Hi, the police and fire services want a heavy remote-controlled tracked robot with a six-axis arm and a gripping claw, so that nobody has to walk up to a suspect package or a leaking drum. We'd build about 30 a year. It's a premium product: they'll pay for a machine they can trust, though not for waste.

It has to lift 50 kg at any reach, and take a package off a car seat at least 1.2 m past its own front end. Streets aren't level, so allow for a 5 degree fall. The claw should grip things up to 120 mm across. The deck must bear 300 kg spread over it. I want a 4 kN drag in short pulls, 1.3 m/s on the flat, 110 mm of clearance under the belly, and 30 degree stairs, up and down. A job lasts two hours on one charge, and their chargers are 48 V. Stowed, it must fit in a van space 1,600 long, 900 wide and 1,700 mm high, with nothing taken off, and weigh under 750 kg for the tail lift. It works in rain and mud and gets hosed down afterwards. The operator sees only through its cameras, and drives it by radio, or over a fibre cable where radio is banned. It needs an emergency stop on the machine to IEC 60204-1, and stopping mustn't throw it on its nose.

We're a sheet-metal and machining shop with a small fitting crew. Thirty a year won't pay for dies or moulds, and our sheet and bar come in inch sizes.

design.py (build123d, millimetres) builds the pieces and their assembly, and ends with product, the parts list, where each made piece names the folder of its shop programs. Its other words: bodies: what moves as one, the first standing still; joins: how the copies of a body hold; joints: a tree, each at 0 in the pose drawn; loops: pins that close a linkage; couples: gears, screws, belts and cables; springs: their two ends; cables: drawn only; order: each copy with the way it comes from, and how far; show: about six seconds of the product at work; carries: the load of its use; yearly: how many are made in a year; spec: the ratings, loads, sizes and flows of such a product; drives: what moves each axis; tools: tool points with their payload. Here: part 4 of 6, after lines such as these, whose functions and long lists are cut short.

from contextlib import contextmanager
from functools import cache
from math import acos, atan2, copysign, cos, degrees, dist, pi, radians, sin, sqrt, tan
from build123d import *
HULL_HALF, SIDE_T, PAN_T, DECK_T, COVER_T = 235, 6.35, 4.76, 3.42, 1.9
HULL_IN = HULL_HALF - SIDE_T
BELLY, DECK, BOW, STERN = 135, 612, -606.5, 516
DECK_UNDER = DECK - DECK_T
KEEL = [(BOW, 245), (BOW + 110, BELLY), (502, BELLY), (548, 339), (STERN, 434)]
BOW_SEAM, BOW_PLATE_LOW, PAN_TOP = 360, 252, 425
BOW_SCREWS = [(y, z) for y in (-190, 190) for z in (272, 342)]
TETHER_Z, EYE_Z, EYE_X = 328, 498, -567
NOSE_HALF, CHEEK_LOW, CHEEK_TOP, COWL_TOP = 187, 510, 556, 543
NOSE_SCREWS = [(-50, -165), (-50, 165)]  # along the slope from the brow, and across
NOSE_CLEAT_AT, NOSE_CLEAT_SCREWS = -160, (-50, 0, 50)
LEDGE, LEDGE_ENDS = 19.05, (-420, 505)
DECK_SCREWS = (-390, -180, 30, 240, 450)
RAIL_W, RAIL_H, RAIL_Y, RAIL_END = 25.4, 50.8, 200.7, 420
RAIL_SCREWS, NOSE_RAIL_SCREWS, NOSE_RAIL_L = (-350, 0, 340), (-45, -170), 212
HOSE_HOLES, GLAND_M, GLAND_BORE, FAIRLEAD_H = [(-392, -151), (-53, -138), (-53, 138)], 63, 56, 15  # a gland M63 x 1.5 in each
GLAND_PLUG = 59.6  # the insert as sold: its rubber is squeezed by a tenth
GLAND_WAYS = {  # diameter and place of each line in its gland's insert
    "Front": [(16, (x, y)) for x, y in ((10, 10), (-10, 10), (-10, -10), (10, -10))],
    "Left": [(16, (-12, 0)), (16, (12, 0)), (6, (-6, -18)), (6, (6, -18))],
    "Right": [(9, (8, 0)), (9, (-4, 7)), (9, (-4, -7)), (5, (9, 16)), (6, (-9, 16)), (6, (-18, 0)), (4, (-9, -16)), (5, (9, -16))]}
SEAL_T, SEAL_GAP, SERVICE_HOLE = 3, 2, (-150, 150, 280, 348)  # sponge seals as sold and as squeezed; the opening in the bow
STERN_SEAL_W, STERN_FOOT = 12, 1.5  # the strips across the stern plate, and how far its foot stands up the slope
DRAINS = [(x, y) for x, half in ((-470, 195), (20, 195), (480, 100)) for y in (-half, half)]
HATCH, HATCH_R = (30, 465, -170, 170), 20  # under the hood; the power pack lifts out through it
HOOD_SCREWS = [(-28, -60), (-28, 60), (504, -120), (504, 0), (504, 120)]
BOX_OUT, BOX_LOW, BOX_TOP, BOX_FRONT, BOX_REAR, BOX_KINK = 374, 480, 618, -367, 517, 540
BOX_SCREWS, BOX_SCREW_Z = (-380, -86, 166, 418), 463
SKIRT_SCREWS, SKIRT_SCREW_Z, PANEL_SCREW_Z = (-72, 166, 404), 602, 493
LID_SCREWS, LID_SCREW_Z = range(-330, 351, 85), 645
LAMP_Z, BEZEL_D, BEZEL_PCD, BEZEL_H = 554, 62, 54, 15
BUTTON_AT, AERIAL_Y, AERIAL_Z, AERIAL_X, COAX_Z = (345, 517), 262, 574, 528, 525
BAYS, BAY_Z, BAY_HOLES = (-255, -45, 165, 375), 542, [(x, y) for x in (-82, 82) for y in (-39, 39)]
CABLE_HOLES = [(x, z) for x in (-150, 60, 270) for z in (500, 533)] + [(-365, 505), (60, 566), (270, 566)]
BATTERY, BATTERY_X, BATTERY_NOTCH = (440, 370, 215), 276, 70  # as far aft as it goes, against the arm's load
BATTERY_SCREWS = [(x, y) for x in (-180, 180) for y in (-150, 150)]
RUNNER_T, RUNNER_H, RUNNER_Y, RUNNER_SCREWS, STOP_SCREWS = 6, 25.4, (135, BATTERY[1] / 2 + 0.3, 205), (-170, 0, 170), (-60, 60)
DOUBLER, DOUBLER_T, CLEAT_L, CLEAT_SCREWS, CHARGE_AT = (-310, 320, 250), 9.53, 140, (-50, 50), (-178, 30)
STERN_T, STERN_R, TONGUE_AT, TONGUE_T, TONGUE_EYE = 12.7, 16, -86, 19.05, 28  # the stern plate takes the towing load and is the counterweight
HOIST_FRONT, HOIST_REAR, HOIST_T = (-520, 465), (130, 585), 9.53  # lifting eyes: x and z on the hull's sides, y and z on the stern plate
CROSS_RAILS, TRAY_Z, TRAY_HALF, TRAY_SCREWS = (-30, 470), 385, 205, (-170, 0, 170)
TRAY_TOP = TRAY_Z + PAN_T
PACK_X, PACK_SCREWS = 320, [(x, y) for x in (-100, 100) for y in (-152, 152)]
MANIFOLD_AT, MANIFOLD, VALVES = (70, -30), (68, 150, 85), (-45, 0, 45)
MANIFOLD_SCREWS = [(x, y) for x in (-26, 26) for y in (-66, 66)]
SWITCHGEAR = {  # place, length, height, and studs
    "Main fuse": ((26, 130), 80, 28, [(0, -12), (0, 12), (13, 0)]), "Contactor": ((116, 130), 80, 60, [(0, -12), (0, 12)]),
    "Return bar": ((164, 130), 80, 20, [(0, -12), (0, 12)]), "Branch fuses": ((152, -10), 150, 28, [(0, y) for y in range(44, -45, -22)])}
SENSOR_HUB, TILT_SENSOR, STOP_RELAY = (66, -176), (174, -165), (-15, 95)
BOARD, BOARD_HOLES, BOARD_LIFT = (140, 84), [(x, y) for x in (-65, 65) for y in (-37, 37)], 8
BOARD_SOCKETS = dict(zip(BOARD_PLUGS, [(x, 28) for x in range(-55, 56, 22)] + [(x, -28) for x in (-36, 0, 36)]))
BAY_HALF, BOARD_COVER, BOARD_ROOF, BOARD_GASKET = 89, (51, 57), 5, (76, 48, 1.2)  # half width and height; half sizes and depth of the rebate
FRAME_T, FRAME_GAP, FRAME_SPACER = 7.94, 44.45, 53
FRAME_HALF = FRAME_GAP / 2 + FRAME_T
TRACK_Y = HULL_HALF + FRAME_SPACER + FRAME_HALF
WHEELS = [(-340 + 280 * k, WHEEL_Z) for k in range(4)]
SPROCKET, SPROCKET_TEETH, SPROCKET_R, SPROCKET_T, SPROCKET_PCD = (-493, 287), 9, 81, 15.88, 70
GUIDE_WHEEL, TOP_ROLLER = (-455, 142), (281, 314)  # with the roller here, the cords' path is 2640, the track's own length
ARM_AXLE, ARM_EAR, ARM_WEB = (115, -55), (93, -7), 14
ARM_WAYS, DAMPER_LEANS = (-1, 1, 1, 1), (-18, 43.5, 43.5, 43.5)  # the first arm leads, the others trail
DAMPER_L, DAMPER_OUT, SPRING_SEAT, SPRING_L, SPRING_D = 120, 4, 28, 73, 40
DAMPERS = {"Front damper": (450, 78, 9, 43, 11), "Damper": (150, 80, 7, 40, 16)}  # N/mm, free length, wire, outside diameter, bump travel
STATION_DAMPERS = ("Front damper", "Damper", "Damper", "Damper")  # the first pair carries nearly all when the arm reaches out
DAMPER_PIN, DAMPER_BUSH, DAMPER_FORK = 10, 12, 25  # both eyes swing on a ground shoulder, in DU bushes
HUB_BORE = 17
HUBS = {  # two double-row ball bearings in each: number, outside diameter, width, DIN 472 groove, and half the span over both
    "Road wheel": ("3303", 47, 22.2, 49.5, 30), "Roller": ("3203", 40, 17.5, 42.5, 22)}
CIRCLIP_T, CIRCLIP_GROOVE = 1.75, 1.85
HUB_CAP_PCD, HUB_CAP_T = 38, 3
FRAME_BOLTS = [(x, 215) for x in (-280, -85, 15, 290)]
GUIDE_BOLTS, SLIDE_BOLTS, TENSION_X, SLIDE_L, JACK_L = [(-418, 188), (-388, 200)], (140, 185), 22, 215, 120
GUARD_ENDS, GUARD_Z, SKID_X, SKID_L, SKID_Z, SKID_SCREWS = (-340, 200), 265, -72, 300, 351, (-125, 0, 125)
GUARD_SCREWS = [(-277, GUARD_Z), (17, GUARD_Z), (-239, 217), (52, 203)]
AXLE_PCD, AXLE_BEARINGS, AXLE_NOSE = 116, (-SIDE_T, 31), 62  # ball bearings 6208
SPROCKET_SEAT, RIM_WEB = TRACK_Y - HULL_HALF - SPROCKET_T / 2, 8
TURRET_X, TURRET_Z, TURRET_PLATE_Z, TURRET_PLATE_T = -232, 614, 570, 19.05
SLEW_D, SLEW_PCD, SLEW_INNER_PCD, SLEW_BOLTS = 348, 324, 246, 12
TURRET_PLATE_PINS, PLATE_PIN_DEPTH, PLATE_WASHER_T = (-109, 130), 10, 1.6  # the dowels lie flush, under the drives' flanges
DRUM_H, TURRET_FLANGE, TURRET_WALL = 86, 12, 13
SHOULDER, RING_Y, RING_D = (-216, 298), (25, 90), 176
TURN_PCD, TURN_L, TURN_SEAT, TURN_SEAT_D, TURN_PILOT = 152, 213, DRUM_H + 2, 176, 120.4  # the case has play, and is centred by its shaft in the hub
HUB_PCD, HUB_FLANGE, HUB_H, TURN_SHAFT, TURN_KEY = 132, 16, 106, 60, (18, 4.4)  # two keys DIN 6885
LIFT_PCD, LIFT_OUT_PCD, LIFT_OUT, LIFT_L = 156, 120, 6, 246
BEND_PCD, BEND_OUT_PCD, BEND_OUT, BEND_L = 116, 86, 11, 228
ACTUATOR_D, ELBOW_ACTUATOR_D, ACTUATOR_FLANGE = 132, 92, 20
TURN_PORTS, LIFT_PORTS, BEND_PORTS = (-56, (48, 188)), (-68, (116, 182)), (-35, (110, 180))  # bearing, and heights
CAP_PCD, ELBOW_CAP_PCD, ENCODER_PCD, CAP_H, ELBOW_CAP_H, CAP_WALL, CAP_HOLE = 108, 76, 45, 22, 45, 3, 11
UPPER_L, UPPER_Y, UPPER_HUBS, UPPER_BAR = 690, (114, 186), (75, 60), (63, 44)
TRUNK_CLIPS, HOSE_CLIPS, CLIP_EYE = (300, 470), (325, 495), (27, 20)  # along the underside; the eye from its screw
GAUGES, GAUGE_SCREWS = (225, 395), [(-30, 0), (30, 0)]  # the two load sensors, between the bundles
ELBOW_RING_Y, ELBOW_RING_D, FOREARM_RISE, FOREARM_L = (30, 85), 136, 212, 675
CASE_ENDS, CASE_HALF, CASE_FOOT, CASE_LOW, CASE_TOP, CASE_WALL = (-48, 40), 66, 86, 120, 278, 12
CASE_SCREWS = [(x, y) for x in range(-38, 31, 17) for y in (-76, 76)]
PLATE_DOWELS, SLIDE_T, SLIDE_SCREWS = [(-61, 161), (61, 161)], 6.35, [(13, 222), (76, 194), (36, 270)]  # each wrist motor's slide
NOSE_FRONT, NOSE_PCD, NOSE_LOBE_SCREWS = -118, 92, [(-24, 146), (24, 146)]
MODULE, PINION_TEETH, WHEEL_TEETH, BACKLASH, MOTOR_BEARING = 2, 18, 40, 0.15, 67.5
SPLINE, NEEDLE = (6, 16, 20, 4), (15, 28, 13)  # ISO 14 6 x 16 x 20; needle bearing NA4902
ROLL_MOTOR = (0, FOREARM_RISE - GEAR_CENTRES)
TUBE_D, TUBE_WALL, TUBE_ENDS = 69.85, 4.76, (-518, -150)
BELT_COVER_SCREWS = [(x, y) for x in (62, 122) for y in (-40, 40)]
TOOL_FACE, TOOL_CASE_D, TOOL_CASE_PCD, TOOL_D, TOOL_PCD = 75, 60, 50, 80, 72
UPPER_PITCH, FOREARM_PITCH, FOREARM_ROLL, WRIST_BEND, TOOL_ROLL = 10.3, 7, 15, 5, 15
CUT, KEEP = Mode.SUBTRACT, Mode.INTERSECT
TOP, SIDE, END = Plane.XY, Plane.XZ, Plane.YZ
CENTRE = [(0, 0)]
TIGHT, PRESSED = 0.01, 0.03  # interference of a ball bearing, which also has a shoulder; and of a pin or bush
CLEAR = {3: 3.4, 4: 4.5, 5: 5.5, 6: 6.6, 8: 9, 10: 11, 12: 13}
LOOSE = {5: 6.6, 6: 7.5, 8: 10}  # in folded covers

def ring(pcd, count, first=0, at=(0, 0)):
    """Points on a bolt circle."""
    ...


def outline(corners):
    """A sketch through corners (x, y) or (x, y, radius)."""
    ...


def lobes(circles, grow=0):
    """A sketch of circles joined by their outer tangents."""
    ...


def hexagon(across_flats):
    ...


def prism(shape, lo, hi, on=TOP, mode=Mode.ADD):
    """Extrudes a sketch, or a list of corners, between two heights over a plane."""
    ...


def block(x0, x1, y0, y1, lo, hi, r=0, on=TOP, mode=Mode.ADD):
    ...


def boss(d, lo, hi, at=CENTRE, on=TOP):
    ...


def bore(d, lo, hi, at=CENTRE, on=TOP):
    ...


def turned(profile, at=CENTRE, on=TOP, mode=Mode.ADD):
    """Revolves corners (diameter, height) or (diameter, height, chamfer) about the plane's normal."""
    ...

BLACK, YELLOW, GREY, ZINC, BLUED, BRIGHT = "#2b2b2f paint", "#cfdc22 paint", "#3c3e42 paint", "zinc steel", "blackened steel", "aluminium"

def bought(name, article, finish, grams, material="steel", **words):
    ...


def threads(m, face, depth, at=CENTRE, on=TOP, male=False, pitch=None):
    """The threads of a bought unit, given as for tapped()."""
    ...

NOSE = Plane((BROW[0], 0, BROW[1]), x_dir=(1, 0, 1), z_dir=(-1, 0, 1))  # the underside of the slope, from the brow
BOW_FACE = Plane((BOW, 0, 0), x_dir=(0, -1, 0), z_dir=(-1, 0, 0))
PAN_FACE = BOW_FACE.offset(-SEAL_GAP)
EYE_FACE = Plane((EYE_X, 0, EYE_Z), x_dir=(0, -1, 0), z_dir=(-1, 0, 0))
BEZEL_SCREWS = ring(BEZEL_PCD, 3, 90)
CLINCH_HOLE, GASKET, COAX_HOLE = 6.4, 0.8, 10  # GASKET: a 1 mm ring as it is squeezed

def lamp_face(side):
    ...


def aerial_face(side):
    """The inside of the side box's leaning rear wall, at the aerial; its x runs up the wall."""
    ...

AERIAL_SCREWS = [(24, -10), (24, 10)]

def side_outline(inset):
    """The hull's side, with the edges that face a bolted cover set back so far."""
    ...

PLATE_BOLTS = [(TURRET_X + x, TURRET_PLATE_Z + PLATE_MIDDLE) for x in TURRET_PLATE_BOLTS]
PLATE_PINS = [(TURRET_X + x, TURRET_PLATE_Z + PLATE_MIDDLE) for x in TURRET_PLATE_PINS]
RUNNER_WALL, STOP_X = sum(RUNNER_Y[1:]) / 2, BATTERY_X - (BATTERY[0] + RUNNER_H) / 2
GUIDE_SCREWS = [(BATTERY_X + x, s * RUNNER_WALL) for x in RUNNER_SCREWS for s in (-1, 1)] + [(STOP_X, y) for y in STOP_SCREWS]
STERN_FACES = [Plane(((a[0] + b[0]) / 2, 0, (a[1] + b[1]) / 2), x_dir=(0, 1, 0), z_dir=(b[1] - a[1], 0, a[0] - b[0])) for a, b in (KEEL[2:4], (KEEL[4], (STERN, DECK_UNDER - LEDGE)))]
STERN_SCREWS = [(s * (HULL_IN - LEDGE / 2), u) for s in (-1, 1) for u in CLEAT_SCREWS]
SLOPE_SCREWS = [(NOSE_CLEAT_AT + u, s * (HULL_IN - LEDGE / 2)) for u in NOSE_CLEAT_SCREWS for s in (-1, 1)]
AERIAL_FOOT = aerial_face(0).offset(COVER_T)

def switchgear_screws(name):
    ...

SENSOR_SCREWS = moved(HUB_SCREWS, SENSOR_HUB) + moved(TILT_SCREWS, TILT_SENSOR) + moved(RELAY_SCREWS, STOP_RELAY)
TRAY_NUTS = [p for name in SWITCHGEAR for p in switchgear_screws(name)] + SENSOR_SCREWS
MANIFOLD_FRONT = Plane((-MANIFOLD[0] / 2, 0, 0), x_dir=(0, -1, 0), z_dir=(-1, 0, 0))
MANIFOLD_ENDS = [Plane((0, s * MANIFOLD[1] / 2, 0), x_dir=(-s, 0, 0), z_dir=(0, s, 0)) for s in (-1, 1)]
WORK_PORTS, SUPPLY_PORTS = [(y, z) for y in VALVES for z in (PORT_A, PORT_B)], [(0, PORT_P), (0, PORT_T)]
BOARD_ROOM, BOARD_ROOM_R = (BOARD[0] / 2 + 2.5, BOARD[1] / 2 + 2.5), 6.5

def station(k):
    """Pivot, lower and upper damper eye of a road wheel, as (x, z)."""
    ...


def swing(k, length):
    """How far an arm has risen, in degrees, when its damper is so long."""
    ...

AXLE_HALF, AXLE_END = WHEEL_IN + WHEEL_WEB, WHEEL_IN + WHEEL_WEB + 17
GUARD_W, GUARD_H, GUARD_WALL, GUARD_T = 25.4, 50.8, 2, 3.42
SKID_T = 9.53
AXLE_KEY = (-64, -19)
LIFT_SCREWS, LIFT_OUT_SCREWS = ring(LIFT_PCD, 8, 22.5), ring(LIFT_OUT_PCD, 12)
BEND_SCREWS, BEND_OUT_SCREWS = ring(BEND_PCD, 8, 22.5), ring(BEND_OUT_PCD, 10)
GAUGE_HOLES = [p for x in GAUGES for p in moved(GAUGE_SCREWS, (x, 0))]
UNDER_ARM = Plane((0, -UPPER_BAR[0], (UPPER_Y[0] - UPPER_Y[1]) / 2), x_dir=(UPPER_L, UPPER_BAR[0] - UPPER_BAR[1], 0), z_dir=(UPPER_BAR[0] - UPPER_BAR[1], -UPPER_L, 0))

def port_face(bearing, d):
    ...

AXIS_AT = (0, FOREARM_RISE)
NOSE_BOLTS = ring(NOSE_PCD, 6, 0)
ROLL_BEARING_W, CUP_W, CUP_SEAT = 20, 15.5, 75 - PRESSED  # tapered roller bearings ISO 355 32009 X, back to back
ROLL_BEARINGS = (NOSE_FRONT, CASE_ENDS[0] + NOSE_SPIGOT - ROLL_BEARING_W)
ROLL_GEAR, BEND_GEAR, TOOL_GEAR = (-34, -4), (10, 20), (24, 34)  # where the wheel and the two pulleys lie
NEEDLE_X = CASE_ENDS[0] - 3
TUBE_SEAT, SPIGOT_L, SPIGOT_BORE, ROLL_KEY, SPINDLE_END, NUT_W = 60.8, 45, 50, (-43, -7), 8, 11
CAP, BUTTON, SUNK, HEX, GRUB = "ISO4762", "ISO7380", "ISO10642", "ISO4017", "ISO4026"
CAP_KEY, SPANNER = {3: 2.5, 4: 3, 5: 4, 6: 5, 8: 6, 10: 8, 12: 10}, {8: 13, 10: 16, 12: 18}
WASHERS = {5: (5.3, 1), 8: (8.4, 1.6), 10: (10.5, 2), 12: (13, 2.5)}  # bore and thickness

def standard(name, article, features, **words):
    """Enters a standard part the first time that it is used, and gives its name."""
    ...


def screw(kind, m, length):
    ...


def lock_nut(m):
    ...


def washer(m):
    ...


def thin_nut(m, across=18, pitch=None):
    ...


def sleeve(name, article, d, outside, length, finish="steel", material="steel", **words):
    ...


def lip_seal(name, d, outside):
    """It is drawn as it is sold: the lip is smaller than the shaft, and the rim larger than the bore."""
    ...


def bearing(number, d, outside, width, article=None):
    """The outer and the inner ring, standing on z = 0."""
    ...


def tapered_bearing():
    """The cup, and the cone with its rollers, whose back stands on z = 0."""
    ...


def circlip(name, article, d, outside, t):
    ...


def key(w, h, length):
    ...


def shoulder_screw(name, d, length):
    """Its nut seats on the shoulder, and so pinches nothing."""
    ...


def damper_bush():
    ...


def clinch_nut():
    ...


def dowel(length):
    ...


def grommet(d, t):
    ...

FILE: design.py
@bought("Board gasket", "die-cut EPDM gasket 1.5 thick", "black rubber", 4, "rubber EPDM")
def make_board_gasket():
    x, y, _ = BOARD_GASKET
    with BuildPart() as part:
        block(0.3 - x, x - 0.3, 0.3 - y, y - 0.3, 0, 1.5, 9)
        block(-BOARD_ROOM[0], BOARD_ROOM[0], -BOARD_ROOM[1], BOARD_ROOM[1], 0, 1.5, BOARD_ROOM_R, mode=CUT)
    return part.part


@bought("Hatch seal", "push-on EPDM edge seal with a 15 upstand, vulcanised into a frame", "black rubber", 190, "rubber EPDM", flexible=True)
def make_hatch_seal():  # dams the water that runs in under the hood
    frame = lambda grow, lo, hi, mode=Mode.ADD: block(*[v + s * grow for v, s in zip(HATCH, (-1, 1, -1, 1))], lo, hi, HATCH_R + grow, mode=mode)
    with BuildPart() as part:
        frame(5, DECK_UNDER - 2, DECK_UNDER)
        frame(5, DECK, DECK + 2)
        frame(0, DECK_UNDER, DECK + 15)
        frame(-3, DECK_UNDER - 2, DECK + 15, CUT)
    return part.part


@bought("Turret seal", "V-ring VL 350", "black rubber", 45, "rubber NBR", flexible=True)
def make_turret_seal():  # sold 315 inside, and stretched on to the turret's flange; its lip sweeps the deck
    d, lip = SLEW_D - 0.3, DECK - TURRET_Z - 0.6
    with BuildPart() as part:
        turned([(d, 1), (d + 11, lip), (d + 14, lip), (d + 5, 2.5), (d + 13, 3), (d + 13, 7), (d, 7)])
    return part.part


SPONGE = "self-adhesive closed-cell EPDM sponge"


@bought("Hull seal", f"{SPONGE} strip 6 x {SEAL_T}", "black rubber", 6, "foam", flexible=True)
def make_hull_seal():  # on a side plate's edge; ledges and cleats stop the covers
    with BuildPart() as part:
        prism(side_outline(SEAL_GAP - SEAL_T), -3, 3)
        prism(side_outline(SEAL_GAP), -3, 3, mode=CUT)
        block(BOW - SEAL_T, 0, 0, BOW_PLATE_LOW, -3, 3, mode=CUT)
    return part.part


@bought("Bow gasket", f"die-cut {SPONGE} gasket {SEAL_T} thick", "black rubber", 25, "foam")
def make_bow_gasket():  # under the bow plate and the deck's lip
    with BuildPart() as part:
        block(-HULL_IN, HULL_IN, BOW_PLATE_LOW, PAN_TOP, 0, SEAL_T)
        block(*SERVICE_HOLE, 0, SEAL_T, 10, mode=CUT)
        block(10 - HULL_IN, HULL_IN - 10, BOW_SEAM + 8, PAN_TOP - 10, 0, SEAL_T, 5, mode=CUT)
        bore(LOOSE[5], 0, SEAL_T, BOW_SCREWS)
    return part.part


@bought("Stern seal", f"{SPONGE} strip {STERN_SEAL_W} x {SEAL_T}", "black rubber", 3, "foam")
def make_stern_seal():  # across the stern plate; the rear edge of deck or belly presses into it
    with BuildPart() as part:
        block(-HULL_IN, HULL_IN, 0, STERN_SEAL_W, -SEAL_T, 0)
    return part.part


@bought("Drain valve", "screw-in drain M8 with a non-return flap and sealing ring, IP67", "stainless steel", 7, "stainless steel", threads=threads(8, 0, PAN_T, male=True))
def make_drain_valve():  # lets water out of the belly and none in
    with BuildPart() as part:
        turned([(4, -PAN_T), (8, -PAN_T, 0.4), (8, 0), (4, 0)])
        prism(hexagon(SPANNER[8]), 0, 4)
        bore(6, 1, 4)
    return part.part


def fairlead(m):
    """The body of a low cable gland."""
    def features():
        d, top = GLAND_BORE, FAIRLEAD_H
        revolve((SIDE * outline([(d / 2 - 2, -14, 1), (m / 2, -14), (m / 2, 0), (m / 2 + 4.5, 0), (m / 2 + 4.5, top, 3), (d / 2, top, 1), (d / 2, -10), (d / 2 - 2, -10)])).face(), Axis.Z)
    return standard(f"Fairlead M{m}", f"low cable gland M{m} x 1.5 with sealing washer, IP66", features, finish="black plastic", material="PA6", threads=threads(m, 0, 14, male=True, pitch=1.5))


def gland_insert(name, ways):
    """A rubber plug, slit to each hole, that is pressed into its gland; it seals and grips every line."""
    @bought(f"{name} gland insert", f"slit sealing insert for gland M{GLAND_M}, holes {', '.join(str(d) for d, _ in ways)}", "black rubber", 55, "rubber NBR")
    def make():
        with BuildPart() as part:
            turned([(0, -10), (GLAND_PLUG, -10, 3), (GLAND_PLUG, FAIRLEAD_H, 1), (0, FAIRLEAD_H)])
            for d, at in ways:
                bore(d, -10, FAIRLEAD_H, [at])
        return part.part


for name, ways in GLAND_WAYS.items():
    gland_insert(name, ways)


def eye_module(lens):
    turned([(0, -36), (44, -36, 2), (44, -3), (BEZEL_D, -3), (BEZEL_D, 0), (lens, 0), (lens - 4, 1.5), (0, 1.5)])
    bore(CLEAR[3], -3, 0, BEZEL_SCREWS)


@bought("Nose camera", "flange camera 24 V 3 W", "black plastic", 140, "aluminium")
def make_nose_camera():
    with BuildPart() as part:
        eye_module(26)
    return part.part


@bought("Lamp", "flange LED lamp 24 V 10 W", "white plastic", 150, "aluminium")
def make_lamp():
    with BuildPart() as part:
        eye_module(41)
    return part.part


@bought("Window", "toughened glass disc 46 x 3", "clear", 12, "glass")
def make_window():
    with BuildPart() as part:
        boss(46, 0, 3)
    return part.part


@bought("Wrist camera", "miniature camera 24 V 2 W with lamp output, on an M8 post", BLACK, 90, "aluminium", threads=threads(8, 0, 9, male=True))
def make_wrist_camera():
    with BuildPart() as part:
        turned([(0, -9), (8, -9, 0.5), (8, 0), (38, 0), (38, 7, 1), (24, 7), (24, 34), (0, 34)])
        boss(4.5, 7, 9, ring(30.5, 10))  # the heads of its own screws
        block(-16, 16, -15, 15, 34, 48, 4)
        boss(10, -19, -16, [(0, 41)], END)
    return part.part


@bought("Wrist lamp", "LED work lamp 24 V 3 W with flange", BLACK, 45, "aluminium")
def make_wrist_lamp():
    with BuildPart() as part:
        block(-6, 6, -46, 46, 0, 3, 3)
        block(-28, 4, -15, 15, 0, 18, 6)
        bore(CLEAR[4], 0, 3, [(0, y) for _, y in BELT_COVER_SCREWS[2:]])
    return part.part


AERIAL_L = 458


@bought("Aerial", "glass fibre whip aerial on a spring foot, M12", "black plastic", 160, "PC", threads=threads(12, 0, 12, male=True))
def make_aerial():
    with BuildPart() as part:
        turned([(0, -12), (12, -12, 0.5), (12, 0), (19, 0), (19, 22), (13, 28), (13, AERIAL_L, 2), (0, AERIAL_L)])
    return part.part


@bought("Tether socket", "fibre tether socket M20", "brass", 70, "brass", threads=threads(20, 0, 14, male=True, pitch=1.5))
def make_tether_socket():
    with BuildPart() as part:
        turned([(0, -22), (17, -22), (17, -14), (20, -14), (20, 0), (32, 0), (32, 6, 1), (26, 6), (26, 16, 1), (15, 16), (15, 4), (0, 4)])
    return part.part


def panel_switch(knob, neck=14):
    turned([(0, -42), (20, -42), (20, -neck), (22, -neck), (22, 0), (29, 0), (29, 8), *knob])


@bought("Stop button", "emergency stop button 22 mm, 24 V 5 A, two break contacts, twist to release", "#c0281e plastic", 55, "PC", threads=threads(22, 0, 14, male=True, pitch=1))
def make_stop_button():
    with BuildPart() as part:
        panel_switch([(18, 8), (18, 16), (38, 18), (38, 28, 4), (0, 28)])
    return part.part


@bought("Charging socket", "charging socket 22 mm, 58 V 30 A, with cap", "black plastic", 60, "PC", threads=threads(22, 0, 22, male=True, pitch=1))
def make_charging_socket():
    with BuildPart() as part:
        panel_switch([(26, 8), (26, 14, 1), (0, 14)], 22)
    return part.part


@bought("Pipe clip", "rubber-lined pipe clip DIN 3016 35 x 15", "black rubber", 22)
def make_pipe_clip():
    with BuildPart() as part:
        block(-7.5, 7.5, -8, CLIP_EYE[0], 0, 2)
        boss(39, -7.5, 7.5, [CLIP_EYE], END)
        bore(35, -7.5, 7.5, [CLIP_EYE], END)
        bore(6.4, 0, 2)
    return part.part


TIES, TIE_EYE = (250, 390), (-37.5, -3)  # behind the wrist's centre, and where the cables lie beside the tube


@bought("Cable tie", "cable tie 300 x 4.8", "black plastic", 2, "PA6", flexible=True)
def make_cable_tie():
    with BuildPart() as part:
        for grow, mode in ((1.3, Mode.ADD), (0, CUT)):
            prism(lobes([(0, 0, TUBE_D / 2), (*TIE_EYE, 6.5)], grow), -2.4, 2.4, mode=mode)
    return part.part


@bought("Key switch", "three-position key switch 22 mm, 60 V 10 A, two make contacts, for off, fibre, and fibre with radio, with its key", "black plastic", 55, "PC", threads=threads(22, 0, 14, male=True, pitch=1))
def make_key_switch():
    with BuildPart() as part:
        panel_switch([(22, 8), (22, 11), (13, 13), (13, 35, 2), (0, 35)])
    return part.part


# ======================================================================= Putting it together

UP, DOWN, AHEAD, ASTERN, LEFT, RIGHT = (0, 0, 1), (0, 0, -1), (-1, 0, 0), (1, 0, 0), (0, -1, 0), (0, 1, 0)
HERE, FLIP, ALONG, ACROSS = Location(), Rot(180, 0, 0), Location(END), Location(SIDE)
SIDES = {-1: "left", 1: "right"}
PLACES, BODIES, ORDER = {}, {"hull": []}, [[]]
JOINS, JOINTS, LOOPS, COUPLES, SPRINGS, DRIVES = [], [], [], [], [], []


def point(place, *at):
    return [round(v, 3) for v in (place * Pos(*at or (0, 0, 0))).position]


def heading(place, way=UP):
    return [round(v, 6) for v in (place * Pos(*way)).position - place.position]


def facing(side, x, y, z):
    """A place at y from the middle on that side, with its z pointing outward."""
    return Location(Plane((x, side * y, z), x_dir=(1, 0, 0), z_dir=(0, side, 0)))


def enter(name, place, body):
    PLACES.setdefault(name, []).append(place)
    BODIES.setdefault(body, []).append(f"{name}-{len(PLACES[name])}")
    return BODIES[body][-1]


def step(names, way, travel, **words):
    ORDER[-1].append({"put": names, **(words or {"from": list(way), "travel": travel})})


def put(name, places, body="hull", way=None, travel=250, **words):
    """One step: a copy, or a list of them. They come along their own z unless a way is given."""
    several = isinstance(places, list)
    names = [enter(name, place, body) for place in (places if several else [places])]
    step(names, way or heading(places[0] if several else places), travel, **words)
    return names if several else names[0]


def put_unit(parts, way, travel=250, **words):
    """One step: the parts (name, place, body) of a bought unit."""
    names = [enter(*part) for part in parts]
    step(names, way, travel, **words)
    return names


def fasten(kind, m, length, face, points, body="hull", z=0, washers=False):
    """Screws at points of a face whose z points at the driver."""
    if washers:
        put(washer(m), [face * Pos(*p, z) for p in points], body, travel=length + 5)
    return put(screw(kind, m, length), [face * Pos(*p, z + (WASHERS[m][1] if washers else 0)) for p in points], body, travel=length + 5)


def fasten_aslant(kind, m, length, face, points, body, z=0, aside=None, washers=False):
    """Screws that are brought in from the side, under what overhangs them."""
    for p in points:
        path = [heading(face, (0, 0, length + 2)), list(aside or Vector(heading(face, (*p, 0))).normalized() * 90)]
        if washers:
            put(washer(m), face * Pos(*p, z), body, path=path)
        put(screw(kind, m, length), face * Pos(*p, z + (WASHERS[m][1] if washers else 0)), body, path=path)


def from_below(face, points):
    """A face and its points, turned over."""
    return face * FLIP, [(x, -y) for x, y in points]


def join(kind, one, *others):
    JOINS.extend([one, other, kind] for other in others)


def put_bearing(rings, place, housing, shaft, way=None):
    return put_unit([(rings[0], place, housing), (rings[1], place, shaft)], way or heading(place))


def put_clinch_nuts(sheet, face, points):
    join("press", sheet, *put(clinch_nut(), [face * Pos(*p) for p in points], travel=20))


@contextmanager
def aside(name, way, travel=600, **words):
    """What is put in here is built on the bench, and fitted as one."""
    ORDER.append([])
    yield
    steps = ORDER.pop()
    ORDER[-1].append({"group": name, "steps": steps})
    step(["@" + name], way, travel, **words)


def joint(name, on, place, way=UP, kind="hinge", moves=None, **words):
    JOINTS.append({"name": name, "type": kind, "on": on, "moves": moves or name, "at": point(place), "axis": heading(place, way), **words})


def drive(name, by, rated, peak, speed, brake=True, **words):
    DRIVES.append({"joint": name, "by": list(by), "rated": rated, "peak": peak, "speed": speed, "brake": brake, **words})


# ---- The welded hull (MAG fillet welds)
pan = put("Belly pan", HERE)
put_clinch_nuts(pan, *from_below(Location(PAN_FACE) * Pos(0, 0, -PAN_T), BOW_SCREWS))
walls = [put("Side plate", Pos(0, y, 0) * ACROSS, way=way) for y, way in ((-HULL_IN, LEFT), (HULL_HALF, RIGHT))]
doublers = put("Side doubler", [Pos(0, y, 0) * ACROSS for y in (DOUBLER_T - HULL_IN, HULL_IN)], way=UP, travel=500)
cleats = [put("Stern cleat", [Location(face) * Pos(s * (HULL_IN - LEDGE / 2), 0) for face in STERN_FACES], way=ASTERN) for s in SIDES]
cross_rails = put("Cross rail", [Pos(x, 0, TRAY_Z) for x in CROSS_RAILS], travel=400)
ledges = put("Deck ledge", [Pos(0, s * (HULL_IN - LEDGE / 2), DECK_UNDER) for s in SIDES])
nose_cleats = put("Nose cleat", [Location(NOSE) * Pos(NOSE_CLEAT_AT, s * (HULL_IN - LEDGE / 2)) for s in SIDES])
for wall, doubler, ledge, cleat, pair in zip(walls, doublers, ledges, nose_cleats, cleats):
    join("weld", wall, pan, doubler, ledge, cleat, *pair, *cross_rails)
for side, wall in zip(SIDES, walls):
    join("weld", wall, put("Lifting eye", Pos(HOIST_FRONT[0], side * HULL_HALF, HOIST_FRONT[1]) * Rot(0, 0, 90 - 90 * side) * ALONG, way=(0, side, 0)))
# The welding jig keeps the sides the turret plate's width apart. Each bolt grips 4 kN by friction; a front corner (four) carries 3.8 kN, a rear one (two) 3.
turret_plate = put("Turret plate", Pos(TURRET_X, 0, TURRET_PLATE_Z), way=AHEAD, travel=600)
for side in SIDES:
    face, points = facing(side, 0, HULL_HALF, 0), [(x, -side * z) for x, z in PLATE_BOLTS]
    put(sleeve("Plate washer", "small washer ISO 7092 M8, 8.4 x 15 x 1.6", 8.4, 15, PLATE_WASHER_T, BLUED), [face * Pos(*p) for p in points], travel=30)
    fasten(CAP, 8, 25, face, points, z=PLATE_WASHER_T)
    join("press", turret_plate, *put(dowel(16), [facing(side, x, HULL_IN - PLATE_PIN_DEPTH, z) for x, z in PLATE_PINS], travel=30))
put("Drain valve", [Pos(*p, BELLY) * FLIP for p in DRAINS], travel=20)


def put_hub(name, kind, place, body, wheels):
    """The bearings in a carrier's eye at place: each outer ring against its circlip, and a spacer between the inner ones."""
    number, d, width, groove, span = HUBS[kind]
    rings, gap = bearing(number, HUB_BORE, d, width, f"sealed double-row ball bearing {number} {HUB_BORE} x {d} x {width}"), span - width
    for end in (place, place * FLIP):
        put(circlip(f"Circlip {d}", f"circlip DIN 472 {d}", d - 5, groove, CIRCLIP_T), end * Pos(0, 0, gap - CIRCLIP_T), body)
    first, _ = put_bearing(rings, place * FLIP * Pos(0, 0, gap), body, wheels)
    put(sleeve(f"{kind} spacer", f"ground spacer 17.1 x 23 x {2 * gap:.1f}", HUB_BORE + 0.1, 23, 2 * gap), place * Pos(0, 0, -gap), wheels)
    second, _ = put_bearing(rings, place * Pos(0, 0, gap), body, wheels)
    join("press", name, first, second)


def put_wheels(name, side, at, body, on):
    """A pair of wheels, clamped to their bearings by the axle's lock nut; gives the outer one."""
    middle = facing(side, at[0], TRACK_Y, at[1])
    outer, _ = (put(name, turn * Pos(0, 0, HUBS[name][-1]), body) for turn in (middle, middle * FLIP))
    put("Wheel axle", middle, body, heading(middle, DOWN))
    put(sleeve("Hub washer", "washer DIN 7349 10.5 x 25 x 4", 10.5, 25, 4, BLUED), middle * Pos(0, 0, AXLE_HALF), body)
    put(lock_nut(10), middle * Pos(0, 0, AXLE_HALF + 4), body, travel=30)
    put("Hub cap", middle * Pos(0, 0, AXLE_HALF), body, travel=30)
    fasten(BUTTON, 4, 10, middle, ring(HUB_CAP_PCD, 6), body, AXLE_HALF + HUB_CAP_T)
    joint(body, on, Pos(middle.position), LEFT)
    return outer


def bolt_through(name, m, side, points, washers=False):
    """Bolts from outside through the track frame, with lock nuts inside."""
    inside = [facing(side, x, TRACK_Y - FRAME_HALF, z) * FLIP for x, z in points]
    put(name, [facing(side, x, TRACK_Y + FRAME_HALF, z) for x, z in points], travel=100)
    if washers:
        put(washer(m), inside, travel=30)
    put(lock_nut(m), [place * Pos(0, 0, WASHERS[m][1] * washers) for place in inside], travel=30)


def put_track_frame(side):
    name, out, middle = SIDES[side], (0, side, 0), Pos(0, side * TRACK_Y, 0) * ACROSS
    plate = lambda s: put("Frame plate", middle * Pos(0, 0, -s * side * (FRAME_GAP + FRAME_T) / 2 - FRAME_T / 2), way=out)
    plate(-1)
    put("Frame sleeve", [middle * Pos(*p) for p in FRAME_BOLTS], way=out)
    put("Tension nut", middle * Pos(TENSION_X, TOP_ROLLER[1]), way=out)
    for carrier, at, wheels in (("Guide arm", GUIDE_WHEEL, "guide wheel"), ("Tension slide", TOP_ROLLER, "top roller")):
        with aside(f"{name} {carrier.lower()}", out):
            put_hub(put(carrier, middle * Pos(*at)), "Roller", middle * Pos(*at), "hull", f"{name} {wheels}")
    for k, way in enumerate(ARM_WAYS):
        (pivot, ear, eye), (arm, damper, rod) = station(k), (f"{name} {part} {k + 1}" for part in ("arm", "damper", "damper rod"))
        kind, bump = STATION_DAMPERS[k], DAMPERS[STATION_DAMPERS[k]][-1]
        place, strut = middle * Pos(*pivot) * Rot(0, 90 - 90 * way, 0), Pos(ear[0], side * TRACK_Y, ear[1]) * Rot(0, -way * DAMPER_LEANS[k], 0)
        with aside(arm, out):
            swing_arm = put("Swing arm", place, arm)
            put_hub(swing_arm, "Road wheel", place * Pos(*ARM_AXLE), arm, f"{name} wheel {k + 1}")
            for end in (place, place * FLIP):
                join("press", swing_arm, put(sleeve("Pivot bush", "plain bush DU 16 x 18 x 20", 16.02, 18 + PRESSED, 20, "bronze", "bronze"), end * Pos(0, 0, 1.5), arm))
            join("press", swing_arm, put(damper_bush(), place * Pos(*ARM_EAR, -6), arm))
            body, piston, spring = put_unit([(f"{kind} body", strut, damper), (f"{kind} rod", strut, rod), (f"{kind} spring", strut * Pos(0, 0, SPRING_SEAT), damper)], heading(strut))
            for end in (ACROSS, ACROSS * FLIP):
                join("press", body, put(damper_bush(), strut * Pos(0, 0, DAMPER_L) * end * Pos(0, 0, 9.5), damper, travel=30))
            outer, inner = (facing(side, ear[0], TRACK_Y + s * DAMPER_FORK / 2, ear[1]) for s in (1, -1))
            put(shoulder_screw("Lower damper pin", DAMPER_PIN, DAMPER_FORK), outer, rod, travel=45)
            put(washer(8), inner * FLIP, rod, travel=30)
            put(lock_nut(8), inner * FLIP * Pos(0, 0, WASHERS[8][1]), rod, travel=30)
        travel = [swing(k, DAMPER_L + DAMPER_OUT), swing(k, DAMPER_L - bump)]
        joint(arm, "hull", Pos(place.position), (0, -way, 0), range=[round(a, 2) for a in travel])
        joint(damper, "hull", strut * Pos(0, 0, DAMPER_L), LEFT, range=[-15, 15])  # room for what the arm asks of it, which is less
        joint(rod, damper, strut, kind="slide", range=[-DAMPER_OUT, bump])
        LOOPS.append({"between": [rod, arm], "at": point(strut), "axis": list(LEFT)})
        SPRINGS.append({"copy": spring, "from": [rod, point(strut, 0, 0, SPRING_SEAT)], "to": [damper, point(strut, 0, 0, SPRING_SEAT + SPRING_L)]})
    plate(1)
    bolt_through(shoulder_screw("Pivot screw", 16, 60.2), 12, side, [station(k)[0] for k in range(4)], washers=True)
    bolt_through(shoulder_screw("Upper damper pin", DAMPER_PIN, 60.2), 8, side, [station(k)[2] for k in range(4)], washers=True)
    bolt_through(screw(CAP, 10, 75), 10, side, GUIDE_BOLTS)
    bolt_through(screw(CAP, 12, 80), 12, side, [(x, TOP_ROLLER[1]) for x in SLIDE_BOLTS])
    jack = Pos(TOP_ROLLER[0] - SLIDE_L - JACK_L, side * TRACK_Y, TOP_ROLLER[1]) * Rot(0, -90, 0)
    with aside(f"{name} jack screw", AHEAD, 70):
        put(screw(HEX, 12, JACK_L), jack)
        put(thin_nut(12), Pos(TENSION_X - 13.5, side * TRACK_Y, TOP_ROLLER[1]) * Rot(0, -90, 0), way=ASTERN, travel=70)
    wheels = [("Road wheel", WHEELS[k], f"{name} wheel {k + 1}", f"{name} arm {k + 1}") for k in range(4)]
    wheels += [("Roller", GUIDE_WHEEL, f"{name} guide wheel", "hull"), ("Roller", TOP_ROLLER, f"{name} top roller", "hull")]
    return {body: put_wheels(kind, side, at, body, on) for kind, at, body, on in wheels}


def put_track_drive(side):
    body, out = f"{SIDES[side]} sprocket", (0, side, 0)
    axle, inside = (facing(side, SPROCKET[0], y, SPROCKET[1]) for y in (HULL_HALF, HULL_IN))
    keyed = axle * Rot(0, 0, 90 + 90 * side)
    _, motor, output = put_unit([("Traction gear head", inside, "hull"), ("Traction motor", inside, "hull"), ("Traction output", inside * Rot(0, 0, 90 + 90 * side), body)],
                                None, path=[[0, -side * 30, 0], [550, 0, 0], [0, 0, 500]])
    with aside(f"{SIDES[side]} axle", out):
        housing = put("Axle housing", axle)
        join("press", housing, put(lip_seal("Axle seal", 48, 62), axle * Pos(0, 0, AXLE_NOSE - 9)))
        rings = bearing("6208", 40, 80, 18, "ball bearing 6208 40 x 80 x 18")
        first = put_bearing(rings, axle * Pos(0, 0, AXLE_BEARINGS[1]), "hull", body, heading(axle, DOWN))
        put("Axle spacer", axle, body, heading(axle, DOWN))
        second = put_bearing(rings, axle * Pos(0, 0, AXLE_BEARINGS[0]), "hull", body, heading(axle, DOWN))
        shaft = put("Sprocket shaft", keyed, body)
        put(circlip("Circlip 40 shaft", "circlip DIN 471 40", 37.5, 46, 1.75), axle * Pos(0, 0, AXLE_BEARINGS[0] - 1.75), body, heading(axle, DOWN))
        put(key(10, 8, AXLE_KEY[1] - AXLE_KEY[0]), keyed * Pos(12.5, 0, sum(AXLE_KEY) / 2), body, heading(keyed, ASTERN), 40)
        join("press", housing, first[0], second[0])
        join("press", shaft, first[1], second[1])
    fasten(CAP, 10, 35, axle, ring(AXLE_PCD, 6), z=12)
    sprocket = put("Sprocket", keyed * Pos(0, 0, SPROCKET_SEAT), body)
    put("Sprocket rim", keyed * Pos(0, 0, SPROCKET_SEAT + SPROCKET_T), body)
    fasten(CAP, 10, 35, keyed, ring(SPROCKET_PCD, 6), body, SPROCKET_SEAT + SPROCKET_T + RIM_WEB)
    joint(body, "hull", Pos(axle.position), LEFT)
    drive(body, (motor, output), 150, 300, 1000)
    return body, sprocket


def put_guard(side):
    face = TRACK_Y + FRAME_HALF
    top = Pos(SKID_X, side * (face + GUARD_W / 2), SKID_Z)
    with aside(f"{SIDES[side]} guard", (0, side, 0)):
        join("weld", put("Guard beam", Pos(0, side * (face + GUARD_W / 2), GUARD_Z) * ACROSS), put("Skid post", top))
        put("Skid", top)
        fasten(SUNK, 5, 16, top, [(x, 0) for x in SKID_SCREWS], z=SKID_T - 0.25)
    put(sleeve("Guard sleeve", "spacer 6.6 x 10 x 25.4", CLEAR[6], 10, GUARD_W), [facing(side, x, face, z) for x, z in GUARD_SCREWS], travel=40)
    put("Guard plate", Pos(0, side * (face + GUARD_W + GUARD_T / 2) + GUARD_T / 2, 0) * ACROSS, way=(0, side, 0))
    put(screw(BUTTON, 6, 35), [facing(side, x, face + GUARD_W + GUARD_T, z) for x, z in GUARD_SCREWS], travel=45)


TRACKS = {}
for side, name in SIDES.items():
    put("Frame spacer", [facing(side, x, HULL_HALF, z) for x, z in FRAME_BOLTS])
    with aside(f"{name} track frame", (0, side, 0)):
        idlers = put_track_frame(side)
    for x, z in FRAME_BOLTS:
        inside, path = facing(side, x, HULL_IN - DOUBLER_T, z) * FLIP, [[0, -side * 60, 0], [200 - x, 0, 0], [0, 0, 500]]
        fasten(CAP, 12, 150, facing(side, x, TRACK_Y + FRAME_HALF, z), CENTRE, washers=True)
        put(washer(12), inside, path=path)
        put(lock_nut(12), inside * Pos(0, 0, WASHERS[12][1]), path=path)
    TRACKS[side] = idlers
for side in SIDES:
    driver, sprocket = put_track_drive(side)
    track = put("Track", Pos(0, side * TRACK_Y, 0) * ACROSS, in_place="wound")
    COUPLES += [{"follows": body, "drive": driver, "between": [wheel_copy, sprocket], "belt": track} for body, wheel_copy in TRACKS[side].items()]
    put_guard(side)

# ---- Battery guides
FLOOR = Pos(0, 0, BELLY + PAN_T)
put("Battery stop", FLOOR * Pos(STOP_X, 0), way=ASTERN, travel=600)
put("Battery runner", [FLOOR * Pos(BATTERY_X, 0) * Rot(0, 0, turn) for turn in (0, 180)], way=ASTERN, travel=600)
fasten(BUTTON, 6, 25, *from_below(Pos(0, 0, BELLY), GUIDE_SCREWS))

# ---- Slewing ring and hydraulics
TURRET = Pos(TURRET_X, 0, TURRET_Z)
slew = Pos(TURRET_X, 0, TURRET_PLATE_Z)
put_unit([("Slewing inner ring", slew, "hull"), ("Slewing outer ring", slew, "turret")], UP)
fasten(CAP, 10, 45, slew, ring(SLEW_INNER_PCD, SLEW_BOLTS), z=27)
put("Reaction hub", slew)
fasten(CAP, 12, 35, slew, ring(HUB_PCD, 8), z=HUB_FLANGE)
MANIFOLD_PLACE, PACK = Pos(*MANIFOLD_AT, TRAY_TOP), Pos(PACK_X, 0, TRAY_TOP)
with aside("hydraulic tray", UP):
    tray = put("Equipment tray", Pos(0, 0, TRAY_Z))
    put_clinch_nuts(tray, *from_below(Pos(0, 0, TRAY_Z), TRAY_NUTS))
    with aside("valve block", UP):
        put("Manifold", MANIFOLD_PLACE)
        put("Cartridge valve", [MANIFOLD_PLACE * Pos(0, y, MANIFOLD[2]) for y in VALVES], travel=90)
        put("Hose fitting", [MANIFOLD_PLACE * Location(MANIFOLD_FRONT) * Pos(*p) for p in WORK_PORTS], travel=30)
        put("Hose fitting", [MANIFOLD_PLACE * Location(MANIFOLD_ENDS[1]) * Pos(*p) for p in SUPPLY_PORTS], travel=30)
        put("Port plug", [MANIFOLD_PLACE * Location(MANIFOLD_ENDS[0]) * Pos(*p) for p in SUPPLY_PORTS], travel=30)
    fasten(CAP, 6, 16, *from_below(Pos(*MANIFOLD_AT, TRAY_Z), MANIFOLD_SCREWS))
    put("Power pack", PACK)
    fasten(CAP, 8, 16, *from_below(Pos(PACK_X, 0, TRAY_Z), PACK_SCREWS))
    for name, (at, *_) in SWITCHGEAR.items():
        put(name, Pos(*at, TRAY_TOP))
        fasten(CAP, 5, 12, Pos(0, 0, TRAY_TOP), switchgear_screws(name), z=5)
    put("Sensor hub", Pos(*SENSOR_HUB, TRAY_TOP))
    put("Stop relay", Pos(*STOP_RELAY, TRAY_TOP))
    put("Tilt sensor", Pos(*TILT_SENSOR, TRAY_TOP))
    fasten(CAP, 5, 12, Pos(0, 0, TRAY_TOP), SENSOR_SCREWS, z=5)
fasten(CAP, 6, 20, Pos(0, 0, TRAY_TOP), [(x, y) for x in CROSS_RAILS for y in TRAY_SCREWS])

# ---- Electronics in the side boxes
BAY_UNITS = {-1: ("Traction drive", "Pump drive", "Board plate", "Video encoder"), 1: ("Traction drive", "Servo drive", "Converter", "Radio")}
for side, units in BAY_UNITS.items():
    put(grommet(28, SIDE_T), [facing(side, x, HULL_IN, z) for x, z in CABLE_HOLES], travel=30)
    for x, name in zip(BAYS, units):
        put(name, facing(side, x, HULL_HALF, BAY_Z))
        if name != "Board plate":
            fasten(CAP, 5, 10, facing(side, x, HULL_HALF, BAY_Z), BAY_HOLES, z=4)
BOARD_PLACE = facing(-1, BAYS[2], HULL_HALF + PAN_T + BOARD_LIFT, BAY_Z)
put(sleeve("Board spacer", "spacer 3.2 x 6 x 8", 3.2, 6, BOARD_LIFT, "white plastic", "PA6"), [BOARD_PLACE * Pos(*p, -BOARD_LIFT) for p in BOARD_HOLES])
put("Controller board", BOARD_PLACE)
fasten(CAP, 3, 14, BOARD_PLACE, BOARD_HOLES, z=1.6)
cover = BOARD_PLACE * Pos(0, 0, -BOARD_LIFT)
BOARD_LID = cover * Pos(0, 0, BOARD_COVER[1])
with aside("board cover", LEFT):
    put("Board cover", cover)
    put("Panel socket", [BOARD_LID * Pos(*p) for p in BOARD_SOCKETS.values()], travel=30)
    put(thin_nut(12, 15, 1), [BOARD_LID * Pos(*p, -BOARD_ROOF) * FLIP for p in BOARD_SOCKETS.values()], travel=50)
    put("Board gasket", cover, way=RIGHT, travel=30)
fasten(CAP, 5, 70, BOARD_LID, BAY_HOLES)

def put_eye(name, face):
    """A lamp or camera behind a wall, and its window and bezel in front."""
    put(sleeve("Window gasket", "flat gasket 42 x 46 x 1", 42, 46, 1, "black rubber", "rubber EPDM"), face * Pos(0, 0, COVER_T))
    put("Window", face * Pos(0, 0, COVER_T + GASKET))
    put("Bezel", face * Pos(0, 0, COVER_T))
    put(name, face, way=heading(face, DOWN), travel=40)
    fasten(CAP, 3, 10, *from_below(face * Pos(0, 0, -3), BEZEL_SCREWS))


# ---- Deck and covers
nose = Location(NOSE)
for side, wall in zip(SIDES, walls):
    join("glue", wall, put("Hull seal", Pos(0, side * (HULL_HALF - SIDE_T / 2), 0) * ACROSS, way=(0, side, 0), travel=7))
join("glue", pan, put("Bow gasket", Location(PAN_FACE), travel=30))
# The nose is bedded in polyurethane sealant, and the grommets to the side boxes are filled with it once the cables are laid.
with aside("deck", UP):
    deck = put("Deck", HERE)
    put_clinch_nuts(deck, *from_below(Pos(0, 0, DECK_UNDER), HOOD_SCREWS))
    with aside("nose", (1, 0, -1)):
        panel = put("Nose panel", HERE)
        join("weld", panel, put("Camera cowl", HERE, way=(-1, 0, 1)))
        join("weld", panel, *[put("Nose end", Pos(0, s * (NOSE_HALF - 0.5 - COVER_T / 2), 0) * ACROSS, way=(0, s, 0)) for s in SIDES])
        put_clinch_nuts(panel, *from_below(nose * Pos(0, 0, -COVER_T), NOSE_SCREWS))
        put_eye("Nose camera", Location(EYE_FACE))
    fasten(BUTTON, 5, 10, nose, NOSE_SCREWS, z=DECK_T)
    put("Nose rail", [nose * Pos(0, s * RAIL_Y, DECK_T) for s in SIDES])
    fasten(BUTTON, 6, 16, *from_below(nose, [(u, s * RAIL_Y) for u in NOSE_RAIL_SCREWS for s in SIDES]))
    put("Deck rail", [Pos(0, s * RAIL_Y, 0) for s in SIDES])
    fasten(BUTTON, 6, 16, *from_below(Pos(0, 0, DECK_UNDER), [(x, s * RAIL_Y) for x in RAIL_SCREWS for s in SIDES]))
    for (x, y), name in zip(HOSE_HOLES, GLAND_WAYS):
        gland = put(fairlead(GLAND_M), Pos(x, y, DECK), travel=30)
        put(thin_nut(GLAND_M, GLAND_M + 10, 1.5), Pos(x, y, DECK_UNDER) * FLIP * Rot(0, 0, 30), travel=30)
        join("press", gland, put(f"{name} gland insert", Pos(x, y, DECK), travel=40))
    put("Hatch seal", HERE, travel=30)
fasten(BUTTON, 6, 16, Pos(0, 0, DECK), [(x, s * (HULL_IN - LEDGE / 2)) for x in DECK_SCREWS for s in SIDES])
fasten(BUTTON, 6, 16, nose, SLOPE_SCREWS, z=DECK_T)
for side, name in SIDES.items():
    wall, switch = aerial_face(side), Pos(BOX_REAR, side * BUTTON_AT[0], BUTTON_AT[1]) * ALONG
    with aside(f"{name} side box", (0, side, 0)):
        box = put(f"{name.title()} side box", HERE)
        put_clinch_nuts(box, facing(side, 0, BOX_OUT, 0) * FLIP, [(x, side * z) for x in SKIRT_SCREWS for z in (SKIRT_SCREW_Z, PANEL_SCREW_Z)])
        put_clinch_nuts(box, *from_below(Location(wall), AERIAL_SCREWS))
        put_eye("Lamp", Location(lamp_face(side)))
        put("Key switch" if side < 0 else "Stop button", switch * Pos(0, 0, COVER_T), travel=60)
        put(thin_nut(22, 27, 1), switch * FLIP, travel=60)
        put(grommet(COAX_HOLE, COVER_T), Pos(BOX_REAR, side * AERIAL_Y, COAX_Z) * ALONG, travel=30)
        put("Aerial bracket", Pos(0, side * AERIAL_Y, 0), way=tuple(wall.z_dir))
        fasten(BUTTON, 5, 8, Location(wall), AERIAL_SCREWS, z=2 * COVER_T)
    put(screw(CAP, 6, 10), [facing(side, x, HULL_HALF + COVER_T, BOX_SCREW_Z) for x in BOX_SCREWS], travel=20)
    put(f"{name.title()} lid", HERE)
    put("Side panel", Pos(0, side * (BOX_OUT + 1.5 * COVER_T), 0) * ACROSS, way=(0, side, 0))
    put(screw(BUTTON, 5, 8), [facing(side, x, BOX_OUT + 2 * COVER_T, z) for x in SKIRT_SCREWS for z in (SKIRT_SCREW_Z, PANEL_SCREW_Z)], travel=15)
    put(screw(BUTTON, 5, 12), [facing(side, x, RAIL_Y + RAIL_W / 2 + COVER_T, LID_SCREW_Z) for x in LID_SCREWS], travel=20)
    foot = Pos(AERIAL_X, side * AERIAL_Y, AERIAL_FOOT.origin.Z)
    put("Aerial", foot * Pos(0, 0, COVER_T), travel=60)
    put(thin_nut(12), foot * FLIP, travel=14)
with aside("hood", UP):
    join("weld", put("Hood", HERE), put("Left hood side", HERE, way=LEFT), put("Right hood side", HERE, way=RIGHT))
fasten(BUTTON, 5, 8, Pos(0, 0, DECK + COVER_T), HOOD_SCREWS)

# ---- Battery and stern
put("Battery", FLOOR * Pos(BATTERY_X, 0, RUNNER_T), way=ASTERN, travel=600)
fasten(CAP, 8, 20, *from_below(Pos(BATTERY_X, 0, BELLY), BATTERY_SCREWS))
CHARGER = Location(STERN_FACES[1]) * Pos(*CHARGE_AT, STERN_T)
with aside("stern", ASTERN):
    stern = put("Stern plate", HERE)
    join("weld", stern, put("Tow tongue", Location(STERN_FACES[0]) * Pos(0, TONGUE_AT, STERN_T) * Rot(-90, 0, -90), way=ASTERN))
    join("weld", stern, *put("Lifting eye", [Pos(STERN + STERN_T, s * HOIST_REAR[0], HOIST_REAR[1]) * ACROSS for s in SIDES], way=ASTERN))
    for face, low in zip(STERN_FACES, (STERN_FOOT - dist(*KEEL[2:4]) / 2, DECK - STERN_SEAL_W - STERN_FACES[1].origin.Z)):
        join("glue", stern, put("Stern seal", Location(face) * Pos(0, low), way=AHEAD, travel=30))
    put("Charging socket", CHARGER, travel=60)
    put(thin_nut(22, 27, 1), CHARGER * Pos(0, 0, -STERN_T) * FLIP, travel=60)
for face in STERN_FACES:
    fasten(CAP, 8, 30, Location(face), STERN_SCREWS, z=STERN_T, washers=True)

# ---- Turret, shoulder and upper arm
UPPER = TURRET * Pos(SHOULDER[0], 0, SHOULDER[1]) * Rot(0, -UPPER_PITCH, 0)
ELBOW = Pos(point(UPPER, UPPER_L, 0, 0)) * Rot(0, -FOREARM_PITCH, 0)
TURN_PLACE = TURRET * Pos(0, 0, TURN_SEAT)
LIFT_PLACE = TURRET * Pos(SHOULDER[0], RING_Y[1] + ACTUATOR_FLANGE, SHOULDER[1]) * ACROSS
BEND_PLACE = ELBOW * Pos(0, ELBOW_RING_Y[1] + ACTUATOR_FLANGE, 0) * ACROSS
ELBOWS = {}


def dress_actuator(name, place, body, d, length, ports, cap, height, pcd, turns):
    """The two hose elbows, the encoder and the end cap of an actuator."""
    rear = place * Pos(0, 0, length)
    ELBOWS[name] = [place * Location(port_face(ports[0], d)) * Pos(0, z) * Rot(0, 0, turn) for z, turn in zip(ports[1], turns)]
    put("Hose elbow", ELBOWS[name], body, path=[heading(ELBOWS[name][0], (0, 0, 13.3)), heading(place, (0, 0, 180))])
    put("Joint encoder", rear, body)
    fasten(CAP, 3, 8, rear, ring(ENCODER_PCD, 2), body, 2)
    put(cap, rear, body)
    put(grommet(CAP_HOLE, CAP_WALL), rear * Pos(0, 0, height - CAP_WALL), body, travel=30)
    fasten(CAP, 5, 25, rear, ring(pcd, 4, 45), body, 16)


with aside("turret casting", UP):
    join("press", put("Turret", TURRET, "turret"), put("Turret seal", TURRET, "turret", DOWN, 30))
fasten(HEX, 10, 30, TURRET, [p for p in ring(SLEW_PCD, SLEW_BOLTS) if p[0] > -50], "turret", TURRET_FLANGE, washers=True)
fasten_aslant(HEX, 10, 30, TURRET, [p for p in ring(SLEW_PCD, SLEW_BOLTS) if p[0] < -50], "turret", TURRET_FLANGE, (-300, 0, 0), washers=True)
turn_case, turn_shaft = put_unit([("Turret actuator", TURN_PLACE, "turret"), ("Turret actuator shaft", TURN_PLACE, "hull")], UP, 400)
fasten(CAP, 10, 40, TURN_PLACE, ring(TURN_PCD, 8, 22.5), "turret", ACTUATOR_FLANGE)
bow = Location(BOW_FACE)
with aside("bow plate", AHEAD):
    put("Bow plate", bow)
    put("Tether socket", bow * Pos(0, TETHER_Z, DECK_T), travel=40)
    put(thin_nut(20, 26, 1.5), bow * Pos(0, TETHER_Z) * FLIP, travel=40)
fasten(BUTTON, 5, 16, bow, BOW_SCREWS, z=DECK_T)
lift_shaft = UPPER * Pos(0, RING_Y[1] + ACTUATOR_FLANGE, 0) * ACROSS
lift = put_unit([("Shoulder actuator", LIFT_PLACE, "turret"), ("Shoulder actuator shaft", lift_shaft, "upper arm")], RIGHT, 400)
fasten(CAP, 10, 80, LIFT_PLACE, LIFT_SCREWS, "turret", ACTUATOR_FLANGE + RING_Y[1] - RING_Y[0], washers=True)
dress_actuator("turret", TURN_PLACE, "turret", ACTUATOR_D, TURN_L, TURN_PORTS, "Actuator cap", CAP_H, CAP_PCD, (180, -100))
dress_actuator("shoulder", LIFT_PLACE, "turret", ACTUATOR_D, LIFT_L, LIFT_PORTS, "Actuator cap", CAP_H, CAP_PCD, (70, 70))
arm_face, arm_t = UPPER * Pos(0, UPPER_Y[0], 0) * ACROSS, UPPER_Y[1] - UPPER_Y[0]
CLIP_FACE = arm_face * Location(UNDER_ARM)
with aside("dressed upper arm", RIGHT):
    put("Upper arm", arm_face, "upper arm", RIGHT)
    put("Load sensor", [CLIP_FACE * Pos(x, 0) for x in GAUGES], "upper arm", travel=30)
    fasten(CAP, 6, 16, CLIP_FACE, GAUGE_HOLES, "upper arm", 5)
    put("Pipe clip", [CLIP_FACE * Pos(x, 0) * Rot(0, 0, turn) for clips, turn in ((HOSE_CLIPS, 0), (TRUNK_CLIPS, 180)) for x in clips], "upper arm", travel=60)
    fasten(CAP, 6, 12, CLIP_FACE, [(x, 0) for x in HOSE_CLIPS + TRUNK_CLIPS], "upper arm", 2)
fasten(CAP, 10, 80, *from_below(arm_face * Pos(0, 0, 8 - arm_t), LIFT_OUT_SCREWS), "upper arm")
# Each range is all that the joint can do; the controller also keeps the arm off the hull, the aerials and the floor.
# The "brake" of these three is the pair of counterbalance valves in each actuator
joint("turret", "hull", TURRET, range=[-90, 90])
joint("shoulder", "turret", UPPER, LEFT, moves="upper arm", range=[-5, 200])
joint("elbow", "upper arm", ELBOW, RIGHT, range=[0, 180])
drive("turret", (turn_shaft, turn_case), 1300, 1700, 15)
drive("shoulder", lift, 1900, 2500, 12)

# ---- Elbow, forearm and wrist
CASE = ELBOW * ALONG
ROLL = ELBOW * Pos(0, 0, FOREARM_RISE) * Rot(FOREARM_ROLL, 0, 0)
WRIST = ROLL * Pos(-FOREARM_L, 0, 0)
HEAD = WRIST * Rot(0, 0, WRIST_BEND)
TOOL = HEAD * Rot(0, -90, 0)
HAND = TOOL * Pos(0, 0, TOOL_FACE) * Rot(0, 0, TOOL_ROLL)
GEAR_PHASE = 90 - MOTOR_BEARING  # the key and the set screws point at the right window
MAIN = CASE * Pos(*AXIS_AT)
GEARS = MAIN * Rot(0, 0, GEAR_PHASE)
FORWARD, BACKWARD = heading(ELBOW, AHEAD), heading(ELBOW, ASTERN)
WRIST_UP, WRIST_DOWN = heading(WRIST), heading(WRIST, DOWN)

with aside("elbow", LEFT):
    put("Elbow bracket", ELBOW, "elbow")
    gear_case = put("Gear case", ELBOW, "elbow")
    fasten(CAP, 8, 25, ELBOW, CASE_SCREWS, "elbow", CASE_LOW + 10)
    bend_shaft_place = UPPER * Pos(UPPER_L, ELBOW_RING_Y[1] + ACTUATOR_FLANGE, 0) * ACROSS
    elbow_case, elbow_shaft = put_unit([("Elbow actuator", BEND_PLACE, "elbow"), ("Elbow actuator shaft", bend_shaft_place, "upper arm")], RIGHT, 400)
    fasten(CAP, 8, 70, BEND_PLACE, BEND_SCREWS, "elbow", ACTUATOR_FLANGE + ELBOW_RING_Y[1] - ELBOW_RING_Y[0], washers=True)
    dress_actuator("elbow", BEND_PLACE, "elbow", ELBOW_ACTUATOR_D, BEND_L, BEND_PORTS, "Elbow cap", ELBOW_CAP_H, ELBOW_CAP_PCD, (180, 180))
fasten(CAP, 8, 80, *from_below(arm_face * Pos(UPPER_L, 0, 6 - arm_t), BEND_OUT_SCREWS), "upper arm")
drive("elbow", (elbow_shaft, elbow_case), 1000, 1300, 15)

pilot = put_bearing(bearing("NA4902", *NEEDLE, "needle roller bearing NA4902 15 x 28 x 13"), CASE * Pos(*ROLL_MOTOR, NEEDLE_X), "elbow", "roll motor", FORWARD)
join("press", gear_case, pilot[0], *put(dowel(16), [CASE * Pos(*p, CASE_ENDS[1] - 8) for p in PLATE_DOWELS], "elbow", travel=30))
with aside("forearm", FORWARD):
    tube = put("Forearm tube", MAIN, "forearm")
    spindle, flange = put("Roll spindle", GEARS, "forearm"), put("Wrist flange", ROLL * ALONG, "forearm", FORWARD)
    join("weld", tube, spindle, flange)  # TIG, all round
    with aside("seal cap", BACKWARD):
        cap = put("Seal cap", MAIN, "elbow")
        join("press", cap, put(lip_seal("Spindle seal", 55, 70), MAIN * Pos(0, 0, NOSE_FRONT - 17), "elbow"))
    rings = tapered_bearing()
    # Each cup is pressed in with the nose's other face on the anvil. The nose then goes on to the spindle by a sleeve on its rear cone,
    # which drives the front cone home through the spacer, so that no roller bears the force.
    with aside("forearm nose", BACKWARD):
        forearm_nose = put("Forearm nose", CASE, "elbow")
        front = put_bearing(rings, MAIN * Pos(0, 0, ROLL_BEARINGS[0]), "elbow", "forearm", FORWARD)
        put("Roll spacer", MAIN, "forearm")
        rear = put_bearing(rings, MAIN * Pos(0, 0, ROLL_BEARINGS[1] + ROLL_BEARING_W) * FLIP, "elbow", "forearm", BACKWARD)
        join("press", forearm_nose, front[0], rear[0])
    join("press", spindle, front[1], rear[1])
    for side in (GEARS, GEARS * Rot(0, 0, 180)):
        put(key(12, 8, ROLL_KEY[1] - ROLL_KEY[0]), side * Pos(15, 0, sum(ROLL_KEY) / 2), "forearm", heading(side, ASTERN), 40)
fasten_aslant(CAP, 6, 90, *from_below(MAIN * Pos(0, 0, NOSE_FRONT - 10), NOSE_BOLTS), "elbow")
fasten(CAP, 6, 80, *from_below(CASE * Pos(0, 0, NOSE_FRONT), NOSE_LOBE_SCREWS), "elbow")
roll_wheel = put("Roll wheel", GEARS, "forearm")
put("Spindle nut", GEARS * Pos(0, 0, ROLL_GEAR[1]), "forearm")

apex = lambda x: GEARS * Pos(0, 0, x - FOREARM_L)
spacer = sleeve("Shaft spacer", "spacer 8 x 10 x 10.8", 8, 10, 10.8)
rings = bearing("6802", 15, 24, 5)
